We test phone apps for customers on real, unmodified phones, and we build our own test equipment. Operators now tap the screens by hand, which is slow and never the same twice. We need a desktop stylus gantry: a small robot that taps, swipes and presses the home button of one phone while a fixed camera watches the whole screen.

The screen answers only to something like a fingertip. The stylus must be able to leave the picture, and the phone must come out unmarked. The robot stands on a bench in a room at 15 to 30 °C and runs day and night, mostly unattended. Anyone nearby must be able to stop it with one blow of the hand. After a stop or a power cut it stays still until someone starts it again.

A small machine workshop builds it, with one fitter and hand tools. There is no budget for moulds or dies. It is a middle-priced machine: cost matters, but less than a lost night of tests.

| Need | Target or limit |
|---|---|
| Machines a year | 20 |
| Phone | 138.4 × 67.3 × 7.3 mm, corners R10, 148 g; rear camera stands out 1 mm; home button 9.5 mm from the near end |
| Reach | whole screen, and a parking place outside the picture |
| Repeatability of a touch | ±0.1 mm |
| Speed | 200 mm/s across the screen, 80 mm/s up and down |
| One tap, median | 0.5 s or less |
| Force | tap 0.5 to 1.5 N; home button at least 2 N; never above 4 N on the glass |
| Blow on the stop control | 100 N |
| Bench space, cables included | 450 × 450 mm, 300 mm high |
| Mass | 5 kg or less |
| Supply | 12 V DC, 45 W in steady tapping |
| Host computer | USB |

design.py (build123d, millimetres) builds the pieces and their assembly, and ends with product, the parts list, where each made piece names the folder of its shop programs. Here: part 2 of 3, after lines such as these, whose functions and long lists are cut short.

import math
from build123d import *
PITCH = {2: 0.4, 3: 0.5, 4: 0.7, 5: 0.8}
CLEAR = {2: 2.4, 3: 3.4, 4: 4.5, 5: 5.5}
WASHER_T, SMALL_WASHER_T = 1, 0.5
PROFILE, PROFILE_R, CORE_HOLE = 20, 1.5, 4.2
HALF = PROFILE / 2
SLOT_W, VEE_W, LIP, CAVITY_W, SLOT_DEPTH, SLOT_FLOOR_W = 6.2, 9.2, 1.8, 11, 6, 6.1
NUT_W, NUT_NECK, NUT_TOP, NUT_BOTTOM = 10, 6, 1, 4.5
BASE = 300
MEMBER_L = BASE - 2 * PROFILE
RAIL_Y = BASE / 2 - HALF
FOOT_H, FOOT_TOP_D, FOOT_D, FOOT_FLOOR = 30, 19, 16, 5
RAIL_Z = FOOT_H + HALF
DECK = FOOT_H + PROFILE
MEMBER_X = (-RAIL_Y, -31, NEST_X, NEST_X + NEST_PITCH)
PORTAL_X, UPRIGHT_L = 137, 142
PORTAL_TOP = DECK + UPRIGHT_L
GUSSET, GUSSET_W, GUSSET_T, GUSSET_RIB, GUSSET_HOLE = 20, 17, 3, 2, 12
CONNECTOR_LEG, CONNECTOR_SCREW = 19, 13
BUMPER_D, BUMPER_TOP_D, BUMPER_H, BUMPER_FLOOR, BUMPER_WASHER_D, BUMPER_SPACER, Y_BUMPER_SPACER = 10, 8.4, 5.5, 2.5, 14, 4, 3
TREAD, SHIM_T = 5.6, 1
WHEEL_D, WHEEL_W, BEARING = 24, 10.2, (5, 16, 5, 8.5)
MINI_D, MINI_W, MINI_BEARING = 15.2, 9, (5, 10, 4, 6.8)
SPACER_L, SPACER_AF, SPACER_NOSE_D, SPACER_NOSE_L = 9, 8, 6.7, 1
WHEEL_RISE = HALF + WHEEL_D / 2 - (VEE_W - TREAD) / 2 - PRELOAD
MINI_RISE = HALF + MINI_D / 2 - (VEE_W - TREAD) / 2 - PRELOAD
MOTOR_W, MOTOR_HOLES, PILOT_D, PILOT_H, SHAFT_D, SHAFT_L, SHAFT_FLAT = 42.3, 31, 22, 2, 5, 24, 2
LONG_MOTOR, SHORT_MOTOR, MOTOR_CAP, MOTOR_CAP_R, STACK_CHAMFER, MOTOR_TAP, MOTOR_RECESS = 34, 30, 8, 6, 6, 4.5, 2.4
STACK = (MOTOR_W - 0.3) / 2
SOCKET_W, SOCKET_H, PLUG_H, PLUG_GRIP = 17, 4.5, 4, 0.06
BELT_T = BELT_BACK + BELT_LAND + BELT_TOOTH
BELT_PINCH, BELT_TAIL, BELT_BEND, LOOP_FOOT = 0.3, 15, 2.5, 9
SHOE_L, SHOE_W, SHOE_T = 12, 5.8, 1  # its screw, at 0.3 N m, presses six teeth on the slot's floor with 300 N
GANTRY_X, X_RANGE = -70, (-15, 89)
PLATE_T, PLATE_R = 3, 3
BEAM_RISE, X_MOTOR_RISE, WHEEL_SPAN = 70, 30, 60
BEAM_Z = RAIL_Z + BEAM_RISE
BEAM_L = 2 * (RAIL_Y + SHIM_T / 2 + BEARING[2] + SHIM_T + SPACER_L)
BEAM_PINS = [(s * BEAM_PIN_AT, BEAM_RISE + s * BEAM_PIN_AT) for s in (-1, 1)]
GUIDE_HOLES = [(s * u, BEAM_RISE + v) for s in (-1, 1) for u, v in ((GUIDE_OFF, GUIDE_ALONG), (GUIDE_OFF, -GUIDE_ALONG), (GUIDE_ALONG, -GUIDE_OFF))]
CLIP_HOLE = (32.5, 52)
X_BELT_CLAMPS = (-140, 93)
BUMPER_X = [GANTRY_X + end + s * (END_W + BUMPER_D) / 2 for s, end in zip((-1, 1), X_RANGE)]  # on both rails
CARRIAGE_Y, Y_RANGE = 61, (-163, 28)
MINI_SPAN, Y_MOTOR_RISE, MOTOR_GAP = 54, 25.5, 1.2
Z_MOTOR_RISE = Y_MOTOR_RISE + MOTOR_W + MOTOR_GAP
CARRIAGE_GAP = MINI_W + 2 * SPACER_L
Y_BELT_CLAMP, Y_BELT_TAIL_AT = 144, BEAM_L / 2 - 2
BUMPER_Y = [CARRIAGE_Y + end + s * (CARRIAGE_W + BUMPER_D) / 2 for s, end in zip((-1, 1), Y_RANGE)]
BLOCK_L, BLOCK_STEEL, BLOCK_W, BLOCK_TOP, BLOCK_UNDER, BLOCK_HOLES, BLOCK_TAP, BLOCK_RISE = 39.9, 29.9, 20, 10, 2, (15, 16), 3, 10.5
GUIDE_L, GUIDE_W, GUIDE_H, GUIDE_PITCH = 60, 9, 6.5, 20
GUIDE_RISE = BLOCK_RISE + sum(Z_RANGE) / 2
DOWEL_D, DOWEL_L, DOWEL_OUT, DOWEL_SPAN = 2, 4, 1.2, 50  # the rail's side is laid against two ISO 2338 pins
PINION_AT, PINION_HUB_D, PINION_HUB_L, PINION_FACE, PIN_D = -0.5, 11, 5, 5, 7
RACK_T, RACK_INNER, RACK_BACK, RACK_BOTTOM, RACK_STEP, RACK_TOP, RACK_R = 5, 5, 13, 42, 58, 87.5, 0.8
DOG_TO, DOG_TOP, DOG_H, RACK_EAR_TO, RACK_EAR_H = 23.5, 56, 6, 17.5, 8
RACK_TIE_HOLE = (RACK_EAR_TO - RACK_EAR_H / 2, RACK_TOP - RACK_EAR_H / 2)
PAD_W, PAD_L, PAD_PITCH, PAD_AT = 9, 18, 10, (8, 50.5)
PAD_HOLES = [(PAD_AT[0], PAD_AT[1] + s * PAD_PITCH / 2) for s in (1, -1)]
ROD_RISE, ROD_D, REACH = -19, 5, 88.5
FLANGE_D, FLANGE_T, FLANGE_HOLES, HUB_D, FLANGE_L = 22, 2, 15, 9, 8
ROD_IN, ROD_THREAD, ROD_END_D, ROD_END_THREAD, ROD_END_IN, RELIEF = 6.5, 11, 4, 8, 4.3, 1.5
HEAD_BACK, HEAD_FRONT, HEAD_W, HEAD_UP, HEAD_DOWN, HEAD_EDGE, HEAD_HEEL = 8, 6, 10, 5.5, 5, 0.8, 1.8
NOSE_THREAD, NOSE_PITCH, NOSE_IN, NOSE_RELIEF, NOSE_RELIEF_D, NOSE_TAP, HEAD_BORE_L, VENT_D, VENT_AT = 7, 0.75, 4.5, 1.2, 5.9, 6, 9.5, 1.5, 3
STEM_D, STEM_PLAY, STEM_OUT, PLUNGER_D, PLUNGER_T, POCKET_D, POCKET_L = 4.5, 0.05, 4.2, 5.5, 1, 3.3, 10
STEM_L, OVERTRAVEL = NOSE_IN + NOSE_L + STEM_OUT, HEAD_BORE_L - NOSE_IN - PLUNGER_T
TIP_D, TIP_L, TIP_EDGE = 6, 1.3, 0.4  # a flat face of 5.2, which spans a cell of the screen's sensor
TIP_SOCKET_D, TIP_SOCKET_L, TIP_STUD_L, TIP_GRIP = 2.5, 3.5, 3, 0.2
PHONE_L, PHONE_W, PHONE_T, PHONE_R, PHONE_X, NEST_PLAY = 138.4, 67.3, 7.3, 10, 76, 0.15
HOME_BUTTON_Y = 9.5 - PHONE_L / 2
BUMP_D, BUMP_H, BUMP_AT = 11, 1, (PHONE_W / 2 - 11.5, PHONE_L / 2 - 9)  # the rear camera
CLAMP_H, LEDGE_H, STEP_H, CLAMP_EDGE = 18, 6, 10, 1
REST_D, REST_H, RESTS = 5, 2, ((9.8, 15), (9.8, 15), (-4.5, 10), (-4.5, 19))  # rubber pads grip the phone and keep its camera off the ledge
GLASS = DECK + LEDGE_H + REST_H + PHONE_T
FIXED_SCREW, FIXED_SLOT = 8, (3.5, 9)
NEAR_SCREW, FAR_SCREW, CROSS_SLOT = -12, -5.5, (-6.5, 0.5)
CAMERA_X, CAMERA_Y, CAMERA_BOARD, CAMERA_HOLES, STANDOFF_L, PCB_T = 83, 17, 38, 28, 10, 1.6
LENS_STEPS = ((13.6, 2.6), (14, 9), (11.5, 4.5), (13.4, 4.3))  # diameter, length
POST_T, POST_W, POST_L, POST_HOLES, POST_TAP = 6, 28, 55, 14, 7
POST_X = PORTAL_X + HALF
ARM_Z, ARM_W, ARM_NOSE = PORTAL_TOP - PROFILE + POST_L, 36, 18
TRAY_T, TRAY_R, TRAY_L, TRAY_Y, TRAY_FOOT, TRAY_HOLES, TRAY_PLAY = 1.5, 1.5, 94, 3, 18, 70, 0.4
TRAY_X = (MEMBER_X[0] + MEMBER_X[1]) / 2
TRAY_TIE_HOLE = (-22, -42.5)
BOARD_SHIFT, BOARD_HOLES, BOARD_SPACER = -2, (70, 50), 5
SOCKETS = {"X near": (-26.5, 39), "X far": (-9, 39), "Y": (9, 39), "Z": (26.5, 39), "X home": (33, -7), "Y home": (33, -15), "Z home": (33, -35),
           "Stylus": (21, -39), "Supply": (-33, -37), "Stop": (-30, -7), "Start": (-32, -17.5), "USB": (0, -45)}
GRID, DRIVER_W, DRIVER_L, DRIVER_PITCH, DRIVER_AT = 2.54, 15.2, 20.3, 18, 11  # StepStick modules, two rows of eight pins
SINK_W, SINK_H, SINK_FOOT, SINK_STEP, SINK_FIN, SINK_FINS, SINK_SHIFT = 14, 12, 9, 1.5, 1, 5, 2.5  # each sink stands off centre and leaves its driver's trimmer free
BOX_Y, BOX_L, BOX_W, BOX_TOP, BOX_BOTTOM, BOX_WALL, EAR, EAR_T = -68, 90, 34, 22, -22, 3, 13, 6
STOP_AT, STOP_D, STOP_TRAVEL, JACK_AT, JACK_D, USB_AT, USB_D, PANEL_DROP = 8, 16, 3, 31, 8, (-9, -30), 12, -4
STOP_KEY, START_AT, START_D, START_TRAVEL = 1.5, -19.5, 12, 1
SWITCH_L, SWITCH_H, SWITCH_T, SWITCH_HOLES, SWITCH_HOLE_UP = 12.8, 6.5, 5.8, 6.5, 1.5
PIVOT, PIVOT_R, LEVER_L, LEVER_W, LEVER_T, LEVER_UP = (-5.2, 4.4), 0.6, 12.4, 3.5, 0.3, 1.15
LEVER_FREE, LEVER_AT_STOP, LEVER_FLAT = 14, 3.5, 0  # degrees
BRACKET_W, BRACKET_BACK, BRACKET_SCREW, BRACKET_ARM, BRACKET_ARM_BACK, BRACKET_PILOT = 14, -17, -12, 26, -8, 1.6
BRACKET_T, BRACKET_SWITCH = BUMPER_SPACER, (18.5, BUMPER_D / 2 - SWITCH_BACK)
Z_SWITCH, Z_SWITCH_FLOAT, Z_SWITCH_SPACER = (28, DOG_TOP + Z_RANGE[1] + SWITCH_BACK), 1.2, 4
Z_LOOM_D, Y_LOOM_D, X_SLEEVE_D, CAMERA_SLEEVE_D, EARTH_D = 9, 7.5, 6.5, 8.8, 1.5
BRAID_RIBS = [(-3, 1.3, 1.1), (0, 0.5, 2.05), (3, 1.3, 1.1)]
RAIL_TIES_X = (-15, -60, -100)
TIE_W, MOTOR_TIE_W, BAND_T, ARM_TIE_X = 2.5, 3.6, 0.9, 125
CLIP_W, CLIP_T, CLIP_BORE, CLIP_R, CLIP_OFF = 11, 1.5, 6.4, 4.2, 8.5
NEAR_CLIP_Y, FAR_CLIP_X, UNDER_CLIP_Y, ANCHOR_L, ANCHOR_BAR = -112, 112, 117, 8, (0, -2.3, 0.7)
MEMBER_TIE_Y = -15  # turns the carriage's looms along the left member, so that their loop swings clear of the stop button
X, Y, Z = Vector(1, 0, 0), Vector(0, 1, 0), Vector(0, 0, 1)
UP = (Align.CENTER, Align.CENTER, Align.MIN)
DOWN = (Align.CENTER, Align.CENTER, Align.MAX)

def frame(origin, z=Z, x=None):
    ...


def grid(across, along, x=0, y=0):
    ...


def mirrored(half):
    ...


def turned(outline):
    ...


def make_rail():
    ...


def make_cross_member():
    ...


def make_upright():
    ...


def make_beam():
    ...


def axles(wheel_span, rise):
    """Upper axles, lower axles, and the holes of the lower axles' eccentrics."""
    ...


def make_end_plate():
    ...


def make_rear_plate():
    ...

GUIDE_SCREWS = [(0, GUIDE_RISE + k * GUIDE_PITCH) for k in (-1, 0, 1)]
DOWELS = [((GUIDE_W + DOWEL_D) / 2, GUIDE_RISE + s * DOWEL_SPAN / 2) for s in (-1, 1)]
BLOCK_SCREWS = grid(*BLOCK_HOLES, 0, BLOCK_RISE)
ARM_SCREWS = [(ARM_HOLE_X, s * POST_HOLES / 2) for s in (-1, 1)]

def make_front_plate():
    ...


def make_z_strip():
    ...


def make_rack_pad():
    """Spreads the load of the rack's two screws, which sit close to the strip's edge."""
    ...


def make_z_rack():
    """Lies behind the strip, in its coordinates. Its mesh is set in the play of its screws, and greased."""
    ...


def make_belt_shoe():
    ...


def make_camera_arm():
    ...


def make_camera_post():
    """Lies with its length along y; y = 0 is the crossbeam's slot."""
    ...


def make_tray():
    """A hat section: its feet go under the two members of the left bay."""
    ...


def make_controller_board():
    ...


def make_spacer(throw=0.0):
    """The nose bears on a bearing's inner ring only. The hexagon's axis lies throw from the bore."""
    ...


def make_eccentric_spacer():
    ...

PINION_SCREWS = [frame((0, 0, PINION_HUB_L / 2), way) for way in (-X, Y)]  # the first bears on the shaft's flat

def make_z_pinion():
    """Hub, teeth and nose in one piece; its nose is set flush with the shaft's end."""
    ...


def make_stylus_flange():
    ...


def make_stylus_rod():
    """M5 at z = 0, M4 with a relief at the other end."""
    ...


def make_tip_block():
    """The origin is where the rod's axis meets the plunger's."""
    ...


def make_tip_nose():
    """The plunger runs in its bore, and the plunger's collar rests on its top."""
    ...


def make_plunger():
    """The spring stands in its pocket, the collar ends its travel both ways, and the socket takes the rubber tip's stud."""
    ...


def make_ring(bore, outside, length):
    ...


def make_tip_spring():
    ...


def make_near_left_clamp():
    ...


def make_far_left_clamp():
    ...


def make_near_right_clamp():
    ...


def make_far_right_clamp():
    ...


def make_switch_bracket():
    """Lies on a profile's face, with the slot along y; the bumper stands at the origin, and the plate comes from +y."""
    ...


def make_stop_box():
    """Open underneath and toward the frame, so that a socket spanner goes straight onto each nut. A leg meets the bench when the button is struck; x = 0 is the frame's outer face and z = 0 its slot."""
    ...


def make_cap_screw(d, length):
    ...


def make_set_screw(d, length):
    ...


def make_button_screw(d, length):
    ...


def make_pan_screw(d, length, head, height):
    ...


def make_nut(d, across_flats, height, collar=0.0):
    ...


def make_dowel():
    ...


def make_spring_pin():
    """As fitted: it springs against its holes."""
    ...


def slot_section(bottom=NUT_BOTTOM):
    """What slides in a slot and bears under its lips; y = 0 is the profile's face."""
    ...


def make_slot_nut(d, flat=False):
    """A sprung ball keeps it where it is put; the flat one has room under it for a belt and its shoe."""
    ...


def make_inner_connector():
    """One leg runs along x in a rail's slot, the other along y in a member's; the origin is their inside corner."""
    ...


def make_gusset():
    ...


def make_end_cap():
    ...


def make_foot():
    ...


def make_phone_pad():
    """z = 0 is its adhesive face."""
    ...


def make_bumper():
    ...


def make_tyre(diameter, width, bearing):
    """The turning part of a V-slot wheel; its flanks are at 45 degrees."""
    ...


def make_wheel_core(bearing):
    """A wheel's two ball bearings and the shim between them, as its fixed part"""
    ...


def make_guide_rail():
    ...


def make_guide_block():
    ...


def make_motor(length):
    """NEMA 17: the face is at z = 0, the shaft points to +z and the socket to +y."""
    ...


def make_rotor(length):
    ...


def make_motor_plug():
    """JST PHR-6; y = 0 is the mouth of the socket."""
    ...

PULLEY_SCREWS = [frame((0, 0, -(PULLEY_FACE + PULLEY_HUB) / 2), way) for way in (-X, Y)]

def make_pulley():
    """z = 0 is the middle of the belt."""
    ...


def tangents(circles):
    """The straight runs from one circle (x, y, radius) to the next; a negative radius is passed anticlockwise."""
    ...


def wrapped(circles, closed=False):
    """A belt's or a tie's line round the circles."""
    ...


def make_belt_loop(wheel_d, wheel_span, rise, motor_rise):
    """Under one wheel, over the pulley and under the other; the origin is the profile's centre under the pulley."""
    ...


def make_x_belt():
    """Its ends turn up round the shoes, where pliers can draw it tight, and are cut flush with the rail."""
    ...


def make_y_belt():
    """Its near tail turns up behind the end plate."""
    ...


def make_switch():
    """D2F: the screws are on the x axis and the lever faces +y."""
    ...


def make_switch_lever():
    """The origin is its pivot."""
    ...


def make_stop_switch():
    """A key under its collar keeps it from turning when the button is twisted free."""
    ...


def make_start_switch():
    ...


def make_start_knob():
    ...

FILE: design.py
def make_stop_knob():
    return turned([(0, STOP_TRAVEL - 2), (4, STOP_TRAVEL - 2), (4, 4 + STOP_TRAVEL), (11, 4 + STOP_TRAVEL), (11, 10.5), (8, 13), (0, 14)])


def make_jack():
    return turned([(0, -13), (3.25, -13), (3.25, -8), (JACK_D / 2, -8), (JACK_D / 2, 0), (5, 0), (5, 2), (2.9, 2), (2.9, -7), (1, -7), (1, 1), (0, 1)])


def make_usb_socket():
    with BuildPart() as part:
        Cylinder(USB_D / 2, 14, align=DOWN)
        Cylinder(USB_D / 2 + 1.2, 1.5, align=UP)
        with BuildSketch(Plane.XY.offset(1.5)):
            SlotOverall(8.4, 2.6)
        extrude(amount=-6.5, mode=Mode.SUBTRACT)
    return part.part


def make_driver():
    """z = 0 is where its two pin strips stand on the controller."""
    with BuildPart() as part:
        with GridLocations(5 * GRID, 1, 2, 1):
            Box(DRIVER_W - 5 * GRID, DRIVER_L, GRID, align=UP)
        with Locations((0, 0, GRID)):
            Box(DRIVER_W, DRIVER_L, PCB_T, align=UP)
    return part.part


def make_heat_sink():
    """Its adhesive foot lies between the driver's rows of pins."""
    with BuildPart() as part:
        Box(SINK_FOOT, SINK_W, SINK_STEP, align=UP)
        with Locations((0, 0, SINK_STEP)):
            Box(SINK_W, SINK_W, SINK_FIN, align=UP)
            with GridLocations((SINK_W - SINK_FIN) / (SINK_FINS - 1), 1, SINK_FINS, 1):
                Box(SINK_FIN, SINK_W, SINK_H - SINK_STEP, align=UP)
    return part.part


def make_camera_board():
    with BuildPart() as part:
        with BuildSketch():
            RectangleRounded(CAMERA_BOARD, CAMERA_BOARD, 1.5)
            with GridLocations(CAMERA_HOLES, CAMERA_HOLES, 2, 2):
                Circle(2.2 / 2, mode=Mode.SUBTRACT)
        extrude(amount=-PCB_T)
        Box(9, 9, 1, align=UP)
        with Locations((2.5 - CAMERA_BOARD / 2, 0, 0)):
            Box(4, 10, 4, align=UP)
    return part.part


def make_lens():
    with BuildPart() as part:
        low = 0
        for k, (diameter, length) in enumerate(LENS_STEPS):
            with BuildSketch(Plane.XY.offset(low)):
                Circle(diameter / 2)
                if k == 1:
                    with PolarLocations(diameter / 2, 24):
                        Rectangle(0.7, 0.7, mode=Mode.SUBTRACT)
            extrude(amount=-length)
            low -= length
        with Locations((0, 0, low)):
            Cone(5.5, 3, 1.5, align=UP, mode=Mode.SUBTRACT)
    return part.part


def make_rubber_tip():
    """z = 0 is the plunger's end."""
    with BuildPart() as part:
        Cylinder(TIP_D / 2, TIP_L, align=DOWN)
        fillet(part.edges().sort_by(Axis.Z)[0], TIP_EDGE)
        Cylinder((TIP_SOCKET_D + TIP_GRIP) / 2, TIP_STUD_L, align=UP)
    return part.part


def make_ring_terminal():
    with BuildPart() as part:
        with BuildSketch():
            Circle(2.75)
            with Locations((5, 0)):
                Rectangle(6, 2.6)
            Circle(3.2 / 2, mode=Mode.SUBTRACT)
        extrude(amount=0.5)
        with Locations(frame((6, 0, 1.4), X)):
            Cylinder(1.4, 4, align=UP)
    return part.part


def make_cable_tie(bundle):
    with BuildPart() as part:
        Cylinder(bundle / 2 + BAND_T, TIE_W)
        with Locations((bundle / 2 + 1.3, 0, 0)):
            Box(3, TIE_W + 1, TIE_W + 1)
        Hole(bundle / 2)
    return part.part


def make_band(circles, head, width=TIE_W):
    """A cable tie drawn tight round circles (x, y, radius), taken clockwise; its head sits on the run of that number."""
    inside, outside = (Face(wrapped([(x, y, r + grow) for x, y, r in circles], closed=True)) for grow in (0, BAND_T))
    start, end = tangents(circles + circles[:1])[head]
    with BuildPart() as part:
        extrude(outside, amount=width / 2, both=True)
        with Locations(frame((start + end) / 2, Z, end - start)):
            Box(width + 1, 3.2, width + 1, align=(Align.CENTER, Align.MIN, Align.CENTER))
        extrude(inside, amount=width, both=True, mode=Mode.SUBTRACT)
    return part.part


STACK_SIDE = STACK - STACK_CHAMFER
STACK_CORNERS = [(x, y, 0) for x, y in mirrored([(STACK_SIDE, STACK), (STACK, STACK_SIDE), (STACK, -STACK_SIDE), (STACK_SIDE, -STACK)])]
ON_CHAMFER = STACK - STACK_CHAMFER / 2 + Y_LOOM_D / 2 / math.sqrt(2)
TIED_LOOMS = [(-ON_CHAMFER, ON_CHAMFER, Y_LOOM_D / 2), (-STACK_SIDE, STACK + Z_LOOM_D / 2, Z_LOOM_D / 2)]  # where the looms lie on the Y and the Z motor


def make_cable_clip():
    """A P-clip; the cable runs along x."""
    with BuildPart() as part:
        with Locations((0, (CLIP_OFF - CLIP_W / 2) / 2, 0)):
            Box(CLIP_W, CLIP_OFF + CLIP_W / 2, CLIP_T, align=UP)
        with Locations(frame((0, CLIP_OFF, CLIP_R), X)):
            Cylinder(CLIP_R, CLIP_W)
            Cylinder(CLIP_BORE / 2, CLIP_W, mode=Mode.SUBTRACT)
        Hole(CLEAR[4] / 2)
    return part.part


def make_tie_anchor():
    """Twists into a slot and stays under its lips; the tie passes round the bar in its window."""
    _, depth, radius = ANCHOR_BAR
    with BuildPart() as part:
        with BuildSketch(Plane.YZ):
            Polygon(*mirrored(slot_section()[:3]), align=None)
        extrude(amount=ANCHOR_L / 2, both=True)
        Box(TIE_W + 0.2, NUT_W, radius + BAND_T + 0.1 - depth, align=DOWN, mode=Mode.SUBTRACT)
        with Locations(frame((0, 0, depth), X)):
            Cylinder(radius, ANCHOR_L)
    return part.part


def make_rail_tie():
    """Round the flat sleeve and the anchor's bar, with its head lying on the rail; x runs across the slot and y out of it."""
    circles = BRAID_RIBS + [ANCHOR_BAR]
    inside, outside = (Face(wrapped([(x, y, r + grow) for x, y, r in circles], closed=True)) for grow in (0, BAND_T))
    with BuildPart() as part:
        extrude(outside, amount=TIE_W / 2, both=True)
        with Locations((-VEE_W / 2, 0.1)):
            Box(3.2, 3.2, TIE_W + 1, align=(Align.MAX, Align.MIN, Align.CENTER))
        extrude(inside, amount=TIE_W, both=True, mode=Mode.SUBTRACT)
    return part.part


def make_earth_tie():
    """Round the earth lead and through the hole in the rack's ear; x runs across the rack and y through it."""
    edge = RACK_TIE_HOLE[0] + math.sqrt(CLEAR[3] ** 2 - TIE_W ** 2) / 2
    return make_band([(edge, 0, 0), (edge, RACK_T, 0), (RACK_EAR_TO, RACK_T, 0), (RACK_EAR_TO + EARTH_D / 2, RACK_T / 2, EARTH_D / 2), (RACK_EAR_TO, 0, 0)], 1)


def make_phone():
    with BuildPart() as part:
        with BuildSketch():
            RectangleRounded(PHONE_W, PHONE_L, PHONE_R)
        extrude(amount=PHONE_T)
        fillet(part.edges().filter_by(Axis.Z, reverse=True), 2.5)
        with Locations(BUMP_AT):
            Cylinder(BUMP_D / 2, BUMP_H, align=DOWN)
        with BuildSketch(Plane.XY.offset(PHONE_T)):
            with Locations((0, HOME_BUTTON_Y)):
                Circle(5.4)
                Circle(4.9, mode=Mode.SUBTRACT)
            with Locations((0, PHONE_L / 2 - 9)):
                SlotOverall(11, 1.4)
            with Locations((-11, PHONE_L / 2 - 9)):
                Circle(1.2)
        extrude(amount=-0.3, mode=Mode.SUBTRACT)
        with BuildSketch(Plane((0, -PHONE_L / 2, PHONE_T / 2), x_dir=X, z_dir=Y)):
            SlotOverall(8, 2)
        extrude(amount=6, mode=Mode.SUBTRACT)
    return part.part


# ======== Places

def slot(point, out, along):
    """A place on a profile's face, over its slot: z points out of the face, x along the slot."""
    return frame(point, out, along)


def lifted(places, height):
    return [place * Pos(0, 0, height) for place in places]


def on(place, points, height=0.0, turn=0):
    return [place * Pos(u, v, height) * Rot(turn, 0, 0) for u, v in points]


SIDES = (-1, 1)  # near, far
RAILS = [frame((0, s * RAIL_Y, RAIL_Z), X, Y) for s in SIDES]
MEMBERS = [frame((x, 0, RAIL_Z), Y, X) for x in MEMBER_X] + [frame((PORTAL_X, 0, PORTAL_TOP - HALF), Y, X)]
UPRIGHTS = [Pos(PORTAL_X, s * RAIL_Y, DECK + UPRIGHT_L / 2) for s in SIDES]
CONNECTORS = [frame((x + HALF, s * MEMBER_L / 2, RAIL_Z), -s * Z, X) for x in MEMBER_X for s in SIDES]
CAPS = [frame((e * BASE / 2, s * RAIL_Y, RAIL_Z), e * X, Y) for e in SIDES for s in SIDES] + [Pos(PORTAL_X, s * RAIL_Y, PORTAL_TOP) for s in SIDES]
FEET = [slot((e * RAIL_Y, s * RAIL_Y, FOOT_H), -Z, X) for e in SIDES for s in SIDES]
GUSSETS = [frame((PORTAL_X - HALF, s * RAIL_Y, DECK), Z, -X) for s in SIDES] + [frame((PORTAL_X, s * MEMBER_L / 2, PORTAL_TOP - PROFILE), -Z, -s * Y) for s in SIDES]
GUSSET_SLOTS = [g * Pos(GUSSET_HOLE, 0, 0) for g in GUSSETS] + [g * slot((0, 0, GUSSET_HOLE), X, Z) for g in GUSSETS]
BUMPER_SLOTS = [slot((x, s * BASE / 2, RAIL_Z), s * Y, X) for s in SIDES for x in BUMPER_X] + [slot((GANTRY_X - HALF, y, BEAM_Z), -X, Y) for y in BUMPER_Y[::-1]]
BRACKETS = [BUMPER_SLOTS[2] * Rot(0, 0, -90), BUMPER_SLOTS[4] * Rot(0, 0, 90)]
BUMPER_SPACERS = [BUMPER_SLOTS[k] for k in (0, 1, 3)]
BUMPER_WASHERS = lifted(BUMPER_SLOTS[:4], BUMPER_SPACER)
BUMPERS = lifted(BUMPER_WASHERS, WASHER_T) + lifted(BUMPER_SLOTS[4:5], BRACKET_T) + lifted(BUMPER_SLOTS[5:], Y_BUMPER_SPACER)
CLAMPS = [Pos(x, s * PHONE_L / 2, DECK) for x in MEMBER_X[2:] for s in SIDES]
PHONE_PADS = [clamp * Pos(u, -s * v, LEDGE_H) * Rot(180, 0, 0) for clamp, s, (u, v) in zip(CLAMPS, 2 * SIDES, RESTS)]
CLAMP_SLOTS = [slot((x, s * (PHONE_L / 2 - v), DECK), Z, Y) for x, s, v in ((MEMBER_X[2], -1, FIXED_SCREW), (MEMBER_X[2], 1, FIXED_SCREW), (MEMBER_X[3], -1, NEAR_SCREW), (MEMBER_X[3], 1, FAR_SCREW))]
POST = frame((POST_X, CAMERA_Y, PORTAL_TOP - HALF), X, Y)
POST_SLOTS = on(POST, [(s * POST_HOLES / 2, 0) for s in SIDES])
ARM = Pos(CAMERA_X, CAMERA_Y, ARM_Z)
CAMERA_SCREWS = grid(CAMERA_HOLES, CAMERA_HOLES)
TRAY = Pos(TRAY_X, TRAY_Y, DECK)
TRAY_SLOTS = [slot((x, TRAY_Y + s * TRAY_HOLES / 2, FOOT_H), -Z, Y) for x in MEMBER_X[:2] for s in SIDES]
BOARD = frame((TRAY_X + BOARD_SHIFT, TRAY_Y, DECK - BOARD_SPACER), -Z, X)
BOARD_SCREWS = grid(*BOARD_HOLES, BOARD_SHIFT)
DRIVERS_U = [(k - 1.5) * DRIVER_PITCH for k in range(4)]
DRIVERS = on(BOARD, [(u, -DRIVER_AT) for u in DRIVERS_U], PCB_T)
BOX = Pos(-BASE / 2, BOX_Y, RAIL_Z)
BOX_SLOTS = [BOX * slot((0, s * (BOX_L + EAR) / 2, 0), -X, Y) for s in SIDES]
STOP = BOX * Pos(-BOX_W / 2, STOP_AT, BOX_TOP)
START = BOX * Pos(-BOX_W / 2, START_AT, BOX_TOP)
JACK = BOX * frame((-BOX_W, JACK_AT, PANEL_DROP), -X, Y)
USB = [BOX * frame((-BOX_W, y, PANEL_DROP), -X, Y) for y in USB_AT]
X_BELTS = [frame((0, s * RAIL_Y, RAIL_Z), -Y, X) for s in SIDES]
X_BELT_SLOTS = [slot((x, s * RAIL_Y, DECK), Z, X) for x in X_BELT_CLAMPS for s in SIDES]
PINCHED = BELT_T - BELT_PINCH - SLOT_DEPTH

ENDS = [frame((GANTRY_X, s * (BEAM_L / 2 + PLATE_T), RAIL_Z), -s * Y, s * X) for s in SIDES]
X_MOTORS = [end * Pos(0, X_MOTOR_RISE) for end in ENDS]
X_BELT_OUT = BEAM_L / 2 + PLATE_T - RAIL_Y
X_UPPER, X_LOWER, _ = axles(WHEEL_SPAN, WHEEL_RISE)
X_AXLES = [end * Pos(u, v, X_BELT_OUT) for end in ENDS for u, v in X_UPPER + X_LOWER]
BEAM = frame((GANTRY_X, 0, BEAM_Z), Y, X)
Y_BELT = frame((GANTRY_X, CARRIAGE_Y, BEAM_Z), X, Y)
Y_BELT_SLOTS = [slot((GANTRY_X, s * Y_BELT_CLAMP, BEAM_Z + HALF), Z, Y) for s in SIDES]
CLIP_SLOTS = [slot((MEMBER_X[0], NEAR_CLIP_Y, DECK), Z, -Y), slot((FAR_CLIP_X, BASE / 2, RAIL_Z), Y, -X), *[slot((x, UNDER_CLIP_Y, FOOT_H), -Z, Y) for x in MEMBER_X]]
CLIPS = [ENDS[0] * Pos(*CLIP_HOLE) * Rot(180, 0, 0), ENDS[1] * Pos(*CLIP_HOLE) * Rot(0, 180, 0), CLIP_SLOTS[0] * Rot(0, 0, -45), CLIP_SLOTS[1], *[p * Rot(0, 0, -90) for p in CLIP_SLOTS[2:]]]
ANCHORS = [slot((x, -BASE / 2, RAIL_Z), -Y, X) for x in RAIL_TIES_X]
MEMBER_ANCHOR = slot((MEMBER_X[0], MEMBER_TIE_Y, DECK), Z, Y)

REAR = Y_BELT * Pos(0, 0, -CARRIAGE_GAP / 2 - PLATE_T)
FRONT = Y_BELT * Pos(0, 0, CARRIAGE_GAP / 2)
FACE = FRONT * Pos(0, 0, PLATE_T)
Y_UPPER, Y_LOWER, _ = axles(MINI_SPAN, MINI_RISE)
Y_AXLES = on(Y_BELT, Y_UPPER + Y_LOWER)
Y_MOTOR, Z_MOTOR = REAR * Pos(0, Y_MOTOR_RISE) * Rot(0, 0, -90), FRONT * Pos(0, Z_MOTOR_RISE) * Rot(0, 0, -90)
MOTORS = [(m, LONG_MOTOR) for m in X_MOTORS] + [(Y_MOTOR, SHORT_MOTOR), (Z_MOTOR, LONG_MOTOR)]
ROTORS = X_MOTORS + [Y_MOTOR, Z_MOTOR * Rot(0, 0, 180)]
PULLEYS = lifted(X_MOTORS, X_BELT_OUT) + lifted([Y_MOTOR], PLATE_T + CARRIAGE_GAP / 2)
PINION = ROTORS[3] * Pos(0, 0, PLATE_T + PINION_AT)
PLUGS = [m * Pos(0, MOTOR_W / 2 + SOCKET_H, 1 + MOTOR_CAP / 2 - length) for m, length in MOTORS]
RACK = FACE * Pos(0, 0, BLOCK_TOP - RACK_T)
STRIP = FACE * Pos(0, 0, BLOCK_TOP)
FLANGE = STRIP * Pos(0, ROD_RISE, PLATE_T)
TIP_AT = FLANGE.position + X * REACH
TIP = Pos(TIP_AT)
COLLAR = TIP * Pos(0, 0, NOSE_IN - HEAD_DOWN)
SPRING = COLLAR * Pos(0, 0, PLUNGER_T - POCKET_L)
TIP_END = COLLAR.position - Z * (STEM_L + TIP_L)
TERMINAL = FLANGE * Pos(0, -FLANGE_HOLES / 2, FLANGE_T)

BRACKET_SLOTS = [b * slot((0, BRACKET_SCREW, 0), Z, Y) for b in BRACKETS]
SWITCH_SEATS = [b * Pos(*BRACKET_SWITCH, BRACKET_T) for b in BRACKETS] + [FACE * Pos(*Z_SWITCH, Z_SWITCH_SPACER) * Rot(0, 0, 180)]
SWITCHES = [seat * Pos(0, 0, SWITCH_T) * Rot(0, 180, 0) for seat in SWITCH_SEATS[:2]] + SWITCH_SEATS[2:]  # on a bracket, the lever's tip lies next to the guard
LEVERS = [s * Pos(*PIVOT, SWITCH_T / 2) * Rot(0, 0, LEVER_FREE) for s in SWITCHES]
SWITCH_SCREWS = [(s * SWITCH_HOLES / 2, 0) for s in SIDES]


def spacers(plate, points, height, turn=0):
    return [plate * Pos(u, v, height) * Rot(turn, 0, 0) * Rot(0, 0, 180 * (u < 0)) for u, v in points]


def carriage_spacers(points):
    return spacers(REAR, points, PLATE_T) + spacers(FRONT, points, 0, 180)


# ======== Cables

def way(body, *points):
    """Points on one body; each is a place, or a place and the cable's direction there."""
    return [(body, Vector(p[0]), Vector(p[1])) if len(p) == 2 else (body, Vector(p), None) for p in points]


def back(path):
    return [(body, p, None if d is None else -d) for body, p, d in reversed(path)]


def beside(path, *shift):
    return [(body, p + Vector(*shift), d) for body, p, d in path]


def heading(path, k):
    near = [p for _, p, _ in path[max(k - 1, 0):k + 2]]
    return (path[k][2] or sum(((b - a).normalized() for a, b in zip(near, near[1:])), Vector())).normalized()


def steered(path):
    return [(body, p, heading(path, k)) for k, (body, p, _) in enumerate(path)]


def cable(d, finish, path):
    return {"d": d, "finish": finish, "through": [[body, list(p), list(direction)] for body, p, direction in steered(path)]}


def from_board(name, *points):
    u, v = SOCKETS[name]
    return way("frame", ((BOARD * Pos(u, -v, PCB_T)).position, -Z), *points)


def into(body, place, *points):
    """Ends at the place, coming in against its y axis."""
    return way(body, *points, (place.position, -place.y_axis.direction))


def tie(path, k, head, *shift):
    along = heading(path, k)
    return frame(path[k][1] + Vector(*shift), along, Vector(head) - along * along.dot(Vector(head)))


MOUTHS = [p * Pos(0, PLUG_H) for p in PLUGS]
LUGS = [s * Pos(0, -SWITCH_HOLE_UP - 3, SWITCH_T / 2) * Rot(0, 0, 180) for s in SWITCHES]
IN_CLIPS = [(clip * Pos(0, CLIP_OFF, CLIP_R)).position for clip in CLIPS]
IN_MOTOR_TIES = [(m * Pos(x, y, -length / 2)).position for (m, length), (x, y, _) in zip(MOTORS[2:], TIED_LOOMS)]
IN_EARTH_TIE = (RACK * Pos(RACK_EAR_TO + EARTH_D / 2, RACK_TIE_HOLE[1], RACK_T / 2)).position
TRAY_TIE_X = TRAY_X + TRAY_TIE_HOLE[0]

# Each moving sleeve is held at both ends, by clips or ties, and is long enough between them for the whole travel
Z_LOOM = steered(way("frame", (-47, -48, 31), (-55, -50, 43.5), (-68, -51, 50.5), (-87, -51, 55), ((TRAY_TIE_X, -51, 59), (-1, 0.2, 0.1)), (-126.5, -38.5, 59), ((-136.5, MEMBER_TIE_Y, 60), (-0.3, 1, 0.15)), ((-166.5, 17, 84), (-0.35, 0.35, 1)))
                 + way("carriage", (-182, 41, 165), (-137, 72, 204), (-114, 83, 209), (-92, 86, 204), (IN_MOTOR_TIES[1], (1, 0.05, -0.3))))
Y_LOOM = steered(way("frame", (-50, -55, 28), (-58, -56.5, 39), (-70, -57, 46), (-88, -57.5, 49.5), ((TRAY_TIE_X, -57.5, 54), (-1, 0.2, 0.1)), (-131.5, -42.5, 55), ((-141, MEMBER_TIE_Y, 53.5), (-0.3, 1, 0.15)), ((-173, 18, 82), (-0.35, 0.35, 1)))
                 + way("carriage", (-188, 43, 165), (-164, 64, 185), (-139, 77, 181), (-119, 81, 167.5), (IN_MOTOR_TIES[0], (1, 0.15, -0.4))))
CAMERA_SLEEVE = steered(way("frame", (120, -7, 228), (ARM_TIE_X, -7.2, 227.5), (141, -14, 224), (145, -31, 214), (141, -50, 204), (131, -72, 199), (121, -88, 193), (117.5, -99, 185),
                            (118.5, -111, 174), (121, -137, 156), (122.5, -154.5, 137), (126, -156.2, 114), (127, -156.2, 91), (122.5, -156.2, 73), (112, -156.2, 52), (103, -155, 42.5), (94, -154.4, 37.5)))
FAR_SLEEVE = steered(way("gantry", (-50, 164, 100.5), (IN_CLIPS[1], X), (-20, 169, 95.5), (-4, 188, 84.5))
                     + way("frame", (38, 197, 56), (53, 181, 50), (70, 167, 48.5), (92, 157, 48.5), (IN_CLIPS[3], X), (121, 154.2, 48.5)))
NEAR_SLEEVE = steered(way("gantry", (IN_CLIPS[0] + X * CLIP_W / 2, -X), (IN_CLIPS[0] - X * CLIP_W / 2, -X), (-134, -168, 86), (-174, -188, 85))
                      + way("frame", (-191, -171, 68), (-167, -143, 57), (IN_CLIPS[2], X + Y), (-122, -103, 51), (-116, -84, 39), (-119, -52, 24), (-120, -20, 19)))
# The far sleeve's two leads come back along the far rail and under the cross members, in clips, clear of the wheels and the end plate
FAR_RETURN = way("frame", (132, 154.5, 41), (129, 153, 29), (125, 143, 25.5), (123, 132, 25.8), *[(IN_CLIPS[k] + Z, -X) for k in (7, 6)], ((3, 126, 33.5), -X), (IN_CLIPS[5] + Z, -X), (-54, 116, 24))


def near_run(across, out):
    """A rib of the camera's sleeve along the near rail: tied into the slot's mouth, and under each bumper's spacer."""
    tied = [((x, -BASE / 2 - out, RAIL_Z + across), -X) for x in (BUMPER_X[1] - 28, *RAIL_TIES_X)]
    right, left = [((x, -BASE / 2 - 2, RAIL_Z - BUMPER_D / 2 - 3.1 + across / 3), -X) for x in BUMPER_X[::-1]]
    return way("frame", (96, -154.4, 38.5 + across / 2), (82, -153, 34 + across), right, (BUMPER_X[1] - 14, -152.1, 36 + across), *tied,
               (BUMPER_X[0] + 14, -152.1, 36 + across), left, (-150, -152, 26 + across / 3), (-163, -140, 19 + across / 3))


NEAR_RUN = [near_run(across, out) for across, out, _ in BRAID_RIBS]
TO_Z_LOOM = [(-49, -22, 17), (-43, -40, 19)]
ARM_COIL = way("frame", (ARM_TIE_X, 35, 232.2), (139, 28, 232.5), (139, 15, 232.5), (ARM_TIE_X, 10, 232.5), (116, 11, 232.5), (110, 4, 232.5), (112, -4.5, 230.5))

BRAID, LEAD = "black fabric", "black rubber"
LEADS = [
    *[cable(1.5, f"{colour} plastic", beside(from_board("X near", (-115, 32, 22)), u, 0, 0) + beside(back(NEAR_SLEEVE), 0, u / 2, u / 3)
            + into("gantry", MOUTHS[0] * Pos(u * 1.5, 0), (-93, -169 - u / 2, 88 + u / 2), (-93, -180 + u / 2, 96 - u / 2), (-83 - u, -186.5 + u / 2, 106.5 - u / 2)))
      for colour, u in (("black", -3), ("green", -1), ("red", 1), ("blue", 3))],
    cable(3, LEAD, from_board("X far", (-93, 56, 23), (-76, 92, 21)) + beside(back(FAR_RETURN), 1, 1.3, 0) + back(FAR_SLEEVE)
          + into("gantry", MOUTHS[1], (-66, 167, 103), (-88, 168, 115), (-83, 179, 131), (-72, 191, 125))),
    cable(3, LEAD, from_board("Y", (-74, 32, 24), (-62, -10, 17), (-50, -36, 13), (-45, -50, 17)) + Y_LOOM + into("carriage", MOUTHS[2], (-92, 89, 152), (-90, 105, 146), (-102, 110, 136))),

    cable(3, LEAD, from_board("Z", (-59, 32, 24), *TO_Z_LOOM) + Z_LOOM + into("carriage", MOUTHS[3], (-63, 92, 192), (-64, 106, 186), (-76, 110, 179))),
    cable(2.4, LEAD, from_board("X home", (-60, 4, 17), (-100, 70, 18), (-122, 117, 23), (IN_CLIPS[4], -X), (-158, 130, 29), (-162, 147, 43)) + into("frame", LUGS[0], (-153, 156.5, 56.5))),
    cable(2.4, LEAD, from_board("Y home", (-60, 0, 21), (-72, 88, 18)) + beside(back(FAR_RETURN), -1, -1.5, 0) + back(FAR_SLEEVE)
          + into("gantry", LUGS[1], (-66, 164, 100), (-90, 166, 101), (-101, 161, 104), (-101, 153, 103), (-92, 147, 94))),
    cable(1.6, "blue plastic", from_board("Z home", (-53, -33, 24), (-46, -38, 18), (-42, -45, 22)) + Z_LOOM + into("carriage", LUGS[2], (-64, 87, 196.5), (-56, 88, 202.5), (-48, 89, 196))),
    # The earth lead flexes in a free loop between the Z motor's tie and the tie on the rack; from there to its terminal it lies still on the slide
    cable(EARTH_D, LEAD, from_board("Stylus", (-62, -37, 26), (-50, -39, 18), (-43, -44, 21)) + Z_LOOM + way("carriage", (-64, 91, 193.5), (-62, 103, 194))
          + way("slide", (-54, 109, 196), (-47, 98, 198.5), (-46, 85, 200), (IN_EARTH_TIE, -Z), (-44, 78, 176), (-42.5, 77, 163), (-43.5, 76, 140), (-43, 77, 98), (-40, 77, 87), ((TERMINAL * Pos(10, 0, 1.4)).position, -Y))),
    cable(3.5, LEAD, way("frame", ((CAMERA_X - CAMERA_BOARD / 2 + 0.5, CAMERA_Y, ARM_Z - STANDOFF_L + 2), -X), (57.5, 26, 221), (67, 40, 224), (90, 40, 223.5), (110, 39, 226.5)) + ARM_COIL + CAMERA_SLEEVE + NEAR_RUN[1][1:]
          + way("frame", (-164, -125, 12), (-161, -108, 13), (-158, -99, 26), ((USB[1] * Pos(0, 0, -14)).position, -X))),
    cable(3, LEAD, way("frame", ((BOARD * Pos(SOCKETS["USB"][0], -SOCKETS["USB"][1], 9)).position, -Y), (-94, -56, 33), (-122, -68, 15), ((-145, -76, 13), (-1, -0.1, 0)), ((-158, -77, 25), Z), ((USB[0] * Pos(0, 0, -14)).position, -X))),
    *[cable(2, f"{colour} plastic", beside(from_board("Supply", (-125, -35, 18), (-141, -37, 13), (-155, -37, 17), (-161, -37, 29), ((JACK * Pos(0, 0, -13)).position, -X)), 0, u, 0))
      for colour, u in (("red", 2), ("black", -2))],
    *[cable(2, "red plastic", beside(from_board("Stop", (-124, -12, 19), (-138, -40, 8), (-151, -55, 11), (-164, -60, 19), ((STOP * Pos(0, 0, -28)).position, Z)), 0, u, 0)) for u in (2, -2)],
    cable(2.4, LEAD, from_board("Start", (-123, -22, 22), (-134, -60, 8), (-150, -85, 11), (-164, -87.5, 24), ((START * Pos(0, 0, -15)).position, Z))),
]
SLEEVES = [cable(Z_LOOM_D, BRAID, Z_LOOM), cable(Y_LOOM_D, BRAID, Y_LOOM), cable(CAMERA_SLEEVE_D, BRAID, CAMERA_SLEEVE), *[cable(2 * r, BRAID, path) for (_, _, r), path in zip(BRAID_RIBS, NEAR_RUN)],
           cable(X_SLEEVE_D, BRAID, FAR_SLEEVE), cable(X_SLEEVE_D, BRAID, NEAR_SLEEVE)]
LOOM_TIES = [tie(Z_LOOM, 2, -Y, -0.5, -2.6, -1.5), tie(Z_LOOM, 7, -X - Y, -3, 0.5, -1), tie(Z_LOOM, 8, -X - Y, -2.5, 1, 0)]
SLEEVE_TIES = [tie(Z_LOOM, 9, Z), *[tie(CAMERA_SLEEVE, k, head) for k, head in ((2, -Z), (4, X), (6, -X + Y), (8, -X), (10, -Y), (12, -Y), (14, -Y))]]
LEAD_TIES = [tie(FAR_SLEEVE, k, Z) for k in (5, 7)]


def section_of(path, k, diameter):
    return path[k][1].Y, path[k][1].Z, diameter / 2


def make_tray_tie():
    """Round both looms and through the tray's hole; x and y are the product's y and z."""
    edge = TRAY_Y + TRAY_TIE_HOLE[1] - math.sqrt(CLEAR[4] ** 2 - TIE_W ** 2) / 2
    return make_band([section_of(Y_LOOM, 4, Y_LOOM_D), section_of(Z_LOOM, 4, Z_LOOM_D), (edge, DECK + TRAY_T, 0), (edge, DECK, 0)], 0)


def make_member_tie():
    """Round both looms and the anchor's bar in the left member's top slot; x and y are the product's x and z."""
    _, depth, radius = ANCHOR_BAR
    looms = [(loom[6][1].X, loom[6][1].Z, diameter / 2) for loom, diameter in ((Y_LOOM, Y_LOOM_D), (Z_LOOM, Z_LOOM_D))]
    return make_band(looms + [(MEMBER_X[0], DECK + depth, radius)], 0)


def make_arm_tie():
    """Round the camera's arm, its sleeve and the coil of spare lead; x and y are the product's y and z."""
    return make_band([section_of(CAMERA_SLEEVE, 1, CAMERA_SLEEVE_D), section_of(ARM_COIL, 3, 3.5), section_of(ARM_COIL, 0, 3.5), (CAMERA_Y + ARM_W / 2, ARM_Z, 0)], 0)


if __name__ == "__main__":
    rail, cross_member, upright, beam = make_rail(), make_cross_member(), make_upright(), make_beam()
    end_plate, spacer, eccentric, switch_bracket, belt_shoe = make_end_plate(), make_spacer(), make_eccentric_spacer(), make_switch_bracket(), make_belt_shoe()
    wheel, wheel_core, mini_wheel, mini_core = make_tyre(WHEEL_D, WHEEL_W, BEARING), make_wheel_core(BEARING), make_tyre(MINI_D, MINI_W, MINI_BEARING), make_wheel_core(MINI_BEARING)
    connector, gusset, end_cap, foot, bumper, phone_pad = make_inner_connector(), make_gusset(), make_end_cap(), make_foot(), make_bumper(), make_phone_pad()
    slot_nut, m4_slot_nut, small_slot_nut, x_belt_nut, y_belt_nut = make_slot_nut(5), make_slot_nut(4), make_slot_nut(3), make_slot_nut(5, flat=True), make_slot_nut(4, flat=True)
    washer, shim, board_spacer, bumper_washer = make_ring(5.3, 10, WASHER_T), make_ring(5.05, SPACER_NOSE_D + 0.3, SHIM_T), make_ring(3.2, 6, BOARD_SPACER), make_ring(3.2, BUMPER_WASHER_D, WASHER_T)
    small_washer, bumper_spacer, switch_spacer = make_ring(3.2, 7, SMALL_WASHER_T), make_ring(3.2, BUMPER_D + 2, BUMPER_SPACER), make_ring(2.2, 5, Z_SWITCH_SPACER)
    m2_nut, m3_lock_nut, m4_lock_nut, lock_nut = make_nut(2, 4, 1.6), make_nut(3, 5.5, 2.4, 1.6), make_nut(4, 7, 3.2, 1.8), make_nut(5, 8, 4.7, 1.5)
    standoff, usb_socket, panel_nut, dowel, spring_pin = make_ring(2, 3.5, STANDOFF_L), make_usb_socket(), make_nut(USB_D, 14, 2), make_dowel(), make_spring_pin()
    button = {(d, length): make_button_screw(d, length) for d, lengths in ((3, (6, 8, 10, 14)), (4, (4, 6, 10)), (5, (6, 8, 10, 12, 22, 32, 45))) for length in lengths}
    cap = {size: make_cap_screw(*size) for size in ((2, 6), (2, 16), (3, 6), (3, 8), (3, 10), (3, 12), (5, 12))}
    grub = {size: make_set_screw(*size) for size in ((3, 4), (3, 5), (5, 4), (5, 5))}
    case_screw, switch_screw = make_pan_screw(3, 16, 5.6, MOTOR_RECESS), make_pan_screw(2, 10, 3.8, 1.66)
    long_motor, long_rotor, driver, heat_sink = make_motor(LONG_MOTOR), make_rotor(LONG_MOTOR), make_driver(), make_heat_sink()
    pulley, x_belt, plug, motor_tie = make_pulley(), make_x_belt(), make_motor_plug(), make_band(STACK_CORNERS, 6, MOTOR_TIE_W)
    switch, lever, x_loop = make_switch(), make_switch_lever(), make_belt_loop(WHEEL_D, WHEEL_SPAN, WHEEL_RISE, X_MOTOR_RISE)
    loom_tie, sleeve_tie, lead_tie, rail_tie, tie_anchor, cable_clip = make_cable_tie(15.6), make_cable_tie(9), make_cable_tie(6.6), make_rail_tie(), make_tie_anchor(), make_cable_clip()

    assembly = Compound(children=[
        *[p * rail for p in RAILS],  # Rail
        *[p * cross_member for p in MEMBERS],  # Cross member
        *[p * upright for p in UPRIGHTS],  # Upright
        *[p * connector for p in CONNECTORS],  # Inner connector
        *[p * frame((CONNECTOR_SCREW, 5 - SLOT_DEPTH, 0), Y) * grub[5, 5] for p in CONNECTORS],  # Rail set screw
        *[p * frame((5 - SLOT_DEPTH, CONNECTOR_SCREW, 0), X) * grub[5, 5] for p in CONNECTORS],  # Member set screw
        *[p * end_cap for p in CAPS],  # End cap
        *[p * foot for p in FEET],  # Foot
        *[p * button[5, 10] for p in lifted(FEET, FOOT_FLOOR)],  # Foot screw
        *[p * slot_nut for p in FEET],  # Foot nut
        *[p * gusset for p in GUSSETS],  # Gusset
        *[p * button[5, 8] for p in lifted(GUSSET_SLOTS, GUSSET_T)],  # Gusset screw
        *[p * slot_nut for p in GUSSET_SLOTS],  # Gusset nut
        *[p * bumper_washer for p in BUMPER_WASHERS],  # Bumper washer
        *[p * bumper for p in BUMPERS],  # Bumper
        *[p * bumper_spacer for p in BUMPER_SPACERS],  # Bumper spacer
        BUMPER_SLOTS[5] * make_ring(3.2, BUMPER_D + 2, Y_BUMPER_SPACER),  # Y bumper spacer-1
        *[p * cap[3, 12] for p in lifted(BUMPERS[:5], BUMPER_FLOOR)],  # Bumper screw
        BUMPERS[5] * Pos(0, 0, BUMPER_FLOOR) * cap[3, 10],  # Y bumper screw-1
        *[p * small_slot_nut for p in BUMPER_SLOTS],  # Bumper nut
        CLAMPS[0] * make_near_left_clamp(),  # Near left clamp-1
        CLAMPS[1] * make_far_left_clamp(),  # Far left clamp-1
        CLAMPS[2] * make_near_right_clamp(),  # Near right clamp-1
        CLAMPS[3] * make_far_right_clamp(),  # Far right clamp-1
        *[p * button[5, 22] for p in lifted(CLAMP_SLOTS, CLAMP_H)],  # Clamp screw
        *[p * slot_nut for p in CLAMP_SLOTS],  # Clamp nut
        *[p * phone_pad for p in PHONE_PADS],  # Phone pad
        Pos(PHONE_X, 0, GLASS - PHONE_T) * make_phone(),  # Phone-1
        POST * make_camera_post(),  # Camera post-1
        *[p * washer for p in lifted(POST_SLOTS, POST_T)],  # Post washer
        *[p * button[5, 12] for p in lifted(POST_SLOTS, POST_T + WASHER_T)],  # Post screw
        *[p * slot_nut for p in POST_SLOTS],  # Post nut
        ARM * make_camera_arm(),  # Camera arm-1
        *[p * button[3, 8] for p in on(ARM, ARM_SCREWS, PLATE_T)],  # Arm screw
        *[p * standoff for p in on(ARM, CAMERA_SCREWS, -STANDOFF_L)],  # Camera standoff
        *[p * cap[2, 6] for p in on(ARM, CAMERA_SCREWS, PLATE_T) + on(ARM, CAMERA_SCREWS, -STANDOFF_L - PCB_T, 180)],  # Camera screw
        ARM * Pos(0, 0, -STANDOFF_L) * make_camera_board(),  # Camera board-1
        ARM * Pos(0, 0, -STANDOFF_L - PCB_T) * make_lens(),  # Camera lens-1
        TRAY * make_tray(),  # Controller tray-1
        *[p * button[5, 6] for p in lifted(TRAY_SLOTS, TRAY_T)],  # Tray screw
        *[p * slot_nut for p in TRAY_SLOTS],  # Tray nut
        BOARD * make_controller_board(),  # Controller board-1
        *[p * driver for p in DRIVERS],  # Stepper driver
        *[p * Pos(0, SINK_SHIFT, GRID + PCB_T) * heat_sink for p in DRIVERS],  # Driver heat sink
        *[p * board_spacer for p in on(TRAY, BOARD_SCREWS, -BOARD_SPACER)],  # Board spacer
        *[p * button[3, 14] for p in on(TRAY, BOARD_SCREWS, TRAY_T)],  # Board screw
        *[p * m3_lock_nut for p in on(TRAY, BOARD_SCREWS, -BOARD_SPACER - PCB_T, 180)],  # Board nut
        BOX * make_stop_box(),  # Stop box-1
        *[p * washer for p in lifted(BOX_SLOTS, EAR_T)],  # Box washer
        *[p * button[5, 12] for p in lifted(BOX_SLOTS, EAR_T + WASHER_T)],  # Box screw
        *[p * slot_nut for p in BOX_SLOTS],  # Box nut
        STOP * make_stop_switch(),  # Stop switch-1
        STOP * make_stop_knob(),  # Stop button-1
        STOP * Pos(0, 0, -BOX_WALL - 3) * make_nut(STOP_D, 19, 3),  # Stop switch nut-1
        START * make_start_switch(),  # Start switch-1
        START * make_start_knob(),  # Start button-1
        START * Pos(0, 0, -BOX_WALL - 2) * panel_nut,  # Start switch nut-1
        JACK * make_jack(),  # Supply jack-1
        JACK * Pos(0, 0, -BOX_WALL - 2) * make_nut(JACK_D, 10, 2),  # Jack nut-1
        *[p * usb_socket for p in USB],  # USB socket
        *[p * panel_nut for p in lifted(USB, -BOX_WALL - 2)],  # USB socket nut
        *[p * switch_bracket for p in BRACKETS],  # Switch bracket
        *[p * small_washer for p in lifted(BRACKET_SLOTS, BRACKET_T)],  # Bracket washer
        *[p * button[3, 10] for p in lifted(BRACKET_SLOTS, BRACKET_T + SMALL_WASHER_T)],  # Bracket screw
        *[p * small_slot_nut for p in BRACKET_SLOTS],  # Bracket nut
        *[p * switch for p in SWITCHES],  # Home switch
        *[p * lever for p in LEVERS],  # Home switch lever
        *[p * switch_screw for s in SWITCH_SEATS[:2] for p in on(s, SWITCH_SCREWS, SWITCH_T)],  # Switch screw
        *[p * switch_spacer for p in on(SWITCH_SEATS[2], SWITCH_SCREWS, -Z_SWITCH_SPACER)],  # Z switch spacer
        *[p * cap[2, 16] for p in on(SWITCH_SEATS[2], SWITCH_SCREWS, SWITCH_T)],  # Z switch screw
        *[p * m2_nut for p in on(SWITCH_SEATS[2], SWITCH_SCREWS, -Z_SWITCH_SPACER - PLATE_T, 180)],  # Z switch nut
        *[p * x_belt for p in X_BELTS],  # X belt
        *[p * belt_shoe for p in lifted(X_BELT_SLOTS + Y_BELT_SLOTS, PINCHED)],  # Belt shoe
        *[p * x_belt_nut for p in X_BELT_SLOTS],  # X belt nut
        *[p * grub[5, 4] for p in lifted(X_BELT_SLOTS, PINCHED + SHOE_T + 4)],  # X belt screw
        BEAM * beam,  # Beam-1
        *[p * end_plate for p in ENDS],  # End plate
        *[p * cap[5, 12] for end in ENDS for p in on(end, [(0, BEAM_RISE)], 0, 180)],  # Beam screw, thread lock
        *[p * cap[3, 8] for end in ENDS for p in on(end, GUIDE_HOLES, 0, 180)],  # Beam guide screw
        *[p * spring_pin for end in ENDS for p in on(end, BEAM_PINS)],  # Beam pin
        *[p * long_motor for p in X_MOTORS],  # X motor
        *[p * long_rotor for p in ROTORS[:2]],  # X rotor
        Y_MOTOR * make_motor(SHORT_MOTOR),  # Y motor-1
        ROTORS[2] * make_rotor(SHORT_MOTOR),  # Y rotor-1
        Z_MOTOR * long_motor,  # Z motor-1
        ROTORS[3] * long_rotor,  # Z rotor-1
        *[p * button[3, 6] for m, _ in MOTORS for p in on(m, grid(MOTOR_HOLES, MOTOR_HOLES), PLATE_T)],  # Motor screw
        *[p * case_screw for m, length in MOTORS for p in on(m, grid(MOTOR_HOLES, MOTOR_HOLES), MOTOR_RECESS - length, 180)],  # Motor case screw
        *[p * plug for p in PLUGS],  # Motor plug
        *[p * motor_tie for p in lifted(X_MOTORS, -LONG_MOTOR / 2)],  # X motor tie
        Y_MOTOR * Pos(0, 0, -SHORT_MOTOR / 2) * make_band(STACK_CORNERS[:-2] + TIED_LOOMS[:1], 4, MOTOR_TIE_W),  # Y motor tie-1
        Z_MOTOR * Pos(0, 0, -LONG_MOTOR / 2) * make_band(STACK_CORNERS[:-1] + TIED_LOOMS[1:], 4, MOTOR_TIE_W),  # Z motor tie-1
        *[p * pulley for p in PULLEYS],  # Pulley
        *[p * s * Pos(0, 0, r + 5) * grub[3, 5] for p in PULLEYS for s, r in zip(PULLEY_SCREWS, (SHAFT_FLAT, SHAFT_D / 2))],  # Pulley set screw
        *[p * wheel for p in X_AXLES],  # Wheel
        *[p * wheel_core for p in X_AXLES],  # Wheel bearings
        *[p * mini_wheel for p in Y_AXLES],  # Mini wheel
        *[p * mini_core for p in Y_AXLES],  # Mini wheel bearings
        *[p * shim for p in [p for end in ENDS for p in on(end, X_UPPER + X_LOWER, PLATE_T + SPACER_L)]],  # Axle shim
        *[p * spacer for p in [p for end in ENDS for p in spacers(end, X_UPPER, PLATE_T)] + carriage_spacers(Y_UPPER)],  # Wheel spacer
        *[p * eccentric for p in [p for end in ENDS for p in spacers(end, X_LOWER, PLATE_T)] + carriage_spacers(Y_LOWER)],  # Eccentric spacer
        *[p * button[5, 32] for p in lifted(X_AXLES, SHIM_T / 2 + BEARING[2])],  # Wheel bolt
        *[p * button[5, 45] for p in on(REAR, Y_UPPER + Y_LOWER, -WASHER_T, 180)],  # Carriage bolt
        *[p * washer for p in [p for end in ENDS for p in on(end, X_UPPER + X_LOWER, 0, 180)] + on(FACE, Y_UPPER + Y_LOWER) + on(REAR, Y_UPPER + Y_LOWER, 0, 180)],  # Axle washer
        *[p * lock_nut for p in [p for end in ENDS for p in on(end, X_UPPER + X_LOWER, -WASHER_T, 180)] + on(FACE, Y_UPPER + Y_LOWER, WASHER_T)],  # Axle lock nut
        *[p * cable_clip for p in CLIPS],  # Cable clip
        *[p * Rot(180, 0, 0) * button[4, 10] for p in lifted(CLIPS[:2], -PLATE_T)],  # Clip screw
        *[p * m4_lock_nut for p in lifted(CLIPS[:2], CLIP_T)],  # Clip nut
        *[p * button[4, 6] for p in lifted(CLIP_SLOTS, CLIP_T)],  # Frame clip screw
        *[p * m4_slot_nut for p in CLIP_SLOTS],  # Frame clip nut
        *[p * Pos(GANTRY_X, 0) * x_loop for p in X_BELTS],  # X belt loop
        Y_BELT * Pos(-CARRIAGE_Y, 0) * make_y_belt(),  # Y belt-1
        Y_BELT * make_belt_loop(MINI_D, MINI_SPAN, MINI_RISE, Y_MOTOR_RISE),  # Y belt loop-1
        *[p * y_belt_nut for p in Y_BELT_SLOTS],  # Y belt nut
        *[p * button[4, 4] for p in lifted(Y_BELT_SLOTS, PINCHED + SHOE_T + 4)],  # Y belt screw, thread lock
        REAR * make_rear_plate(),  # Rear plate-1
        FRONT * make_front_plate(),  # Front plate-1
        *[p * dowel for p in on(FACE, DOWELS, DOWEL_OUT - DOWEL_L)],  # Guide dowel
        FACE * Pos(0, GUIDE_RISE) * make_guide_rail(),  # Z guide rail-1
        *[p * cap[3, 6] for p in on(FACE, GUIDE_SCREWS, GUIDE_H - 3.5)],  # Guide rail screw
        FACE * Pos(0, BLOCK_RISE) * make_guide_block(),  # Z guide block-1
        PINION * make_z_pinion(),  # Z pinion-1
        *[PINION * s * Pos(0, 0, r + 4) * grub[3, 4] for s, r in zip(PINION_SCREWS, (SHAFT_FLAT, SHAFT_D / 2))],  # Pinion set screw
        STRIP * make_z_strip(),  # Z strip-1
        *[p * small_washer for p in on(STRIP, BLOCK_SCREWS, PLATE_T)],  # Block washer
        *[p * cap[3, 6] for p in on(STRIP, BLOCK_SCREWS, PLATE_T + SMALL_WASHER_T)],  # Block screw
        RACK * make_z_rack(),  # Z rack-1
        STRIP * Pos(*PAD_AT, PLATE_T) * make_rack_pad(),  # Rack pad-1
        *[p * button[3, 10] for p in on(STRIP, PAD_HOLES, 2 * PLATE_T)],  # Rack screw
        FLANGE * make_stylus_flange(),  # Stylus flange-1
        *[p * cap[3, 6] for p in (FLANGE * Pos(0, FLANGE_HOLES / 2, FLANGE_T), TERMINAL * Pos(0, 0, 0.5))],  # Flange screw
        TERMINAL * make_ring_terminal(),  # Ground terminal-1
        FLANGE * Pos(0, 0, FLANGE_L) * make_nut(ROD_D, 8, 2.5),  # Rod jam nut-1
        FLANGE * Pos(0, 0, FLANGE_L - ROD_IN) * make_stylus_rod(),  # Stylus rod-1
        FLANGE * Pos(0, 0, REACH - HEAD_BACK - 2) * make_nut(ROD_END_D, 7, 2),  # Tip jam nut-1
        TIP * make_tip_block(),  # Tip block-1
        TIP * Pos(0, 0, -HEAD_DOWN) * make_tip_nose(),  # Tip nose-1
        SPRING * make_tip_spring(),  # Tip spring-1

        COLLAR * make_plunger(),  # Tip plunger-1
        COLLAR * Pos(0, 0, -STEM_L) * make_rubber_tip(),  # Rubber tip-1
        *[p * loom_tie for p in LOOM_TIES],  # Loom tie
        *[p * sleeve_tie for p in SLEEVE_TIES],  # Sleeve tie
        *[p * lead_tie for p in LEAD_TIES],  # Lead tie
        frame((TRAY_TIE_X, 0, 0), X, Y) * make_tray_tie(),  # Tray tie-1
        frame((0, MEMBER_TIE_Y, 0), -Y, X) * make_member_tie(),  # Member tie-1
        frame((ARM_TIE_X, 0, 0), X, Y) * make_arm_tie(),  # Arm tie-1
        RACK * frame((0, RACK_TIE_HOLE[1], 0), -Y, X) * make_earth_tie(),  # Earth tie-1
        *[anchor * frame((0, 0, 0), X, Y) * rail_tie for anchor in ANCHORS],  # Rail tie
        *[p * tie_anchor for p in ANCHORS + [MEMBER_ANCHOR]],  # Tie anchor
    ])

    def c(name, *numbers):
        return [f"{name}-{k}" for k in numbers or (1,)]

    def run(name, first, last):
        return c(name, *range(first, last + 1))

    def put(copies, toward, travel):
        return {"put": copies, "from": list(toward), "travel": travel}

    def group(name, first, *steps):
        return {"group": name, "steps": [{"put": first}, *steps]}

    def thread(d, start, end, male=False, pitch=None):
        return {"male": male, "d": d, "pitch": pitch or PITCH[d], "from": list(start), "to": list(end)}

    def made(folder, material, finish, **more):
        return {"folder": folder, "material": material, "finish": finish, **more}

    def bought(name, material, finish, grams, **more):
        return {"bought": name, "material": material, "finish": finish, "grams": grams, **more}

    def standard(name):
        return {"bought": name, "finish": "stainless steel"}

    def tapped_nut(name, d, height, grams, pitch=None, material="steel", finish="zinc steel"):
        return bought(name, material, finish, grams, threads=[thread(d, (0, 0, 0), (0, 0, height), pitch=pitch)])
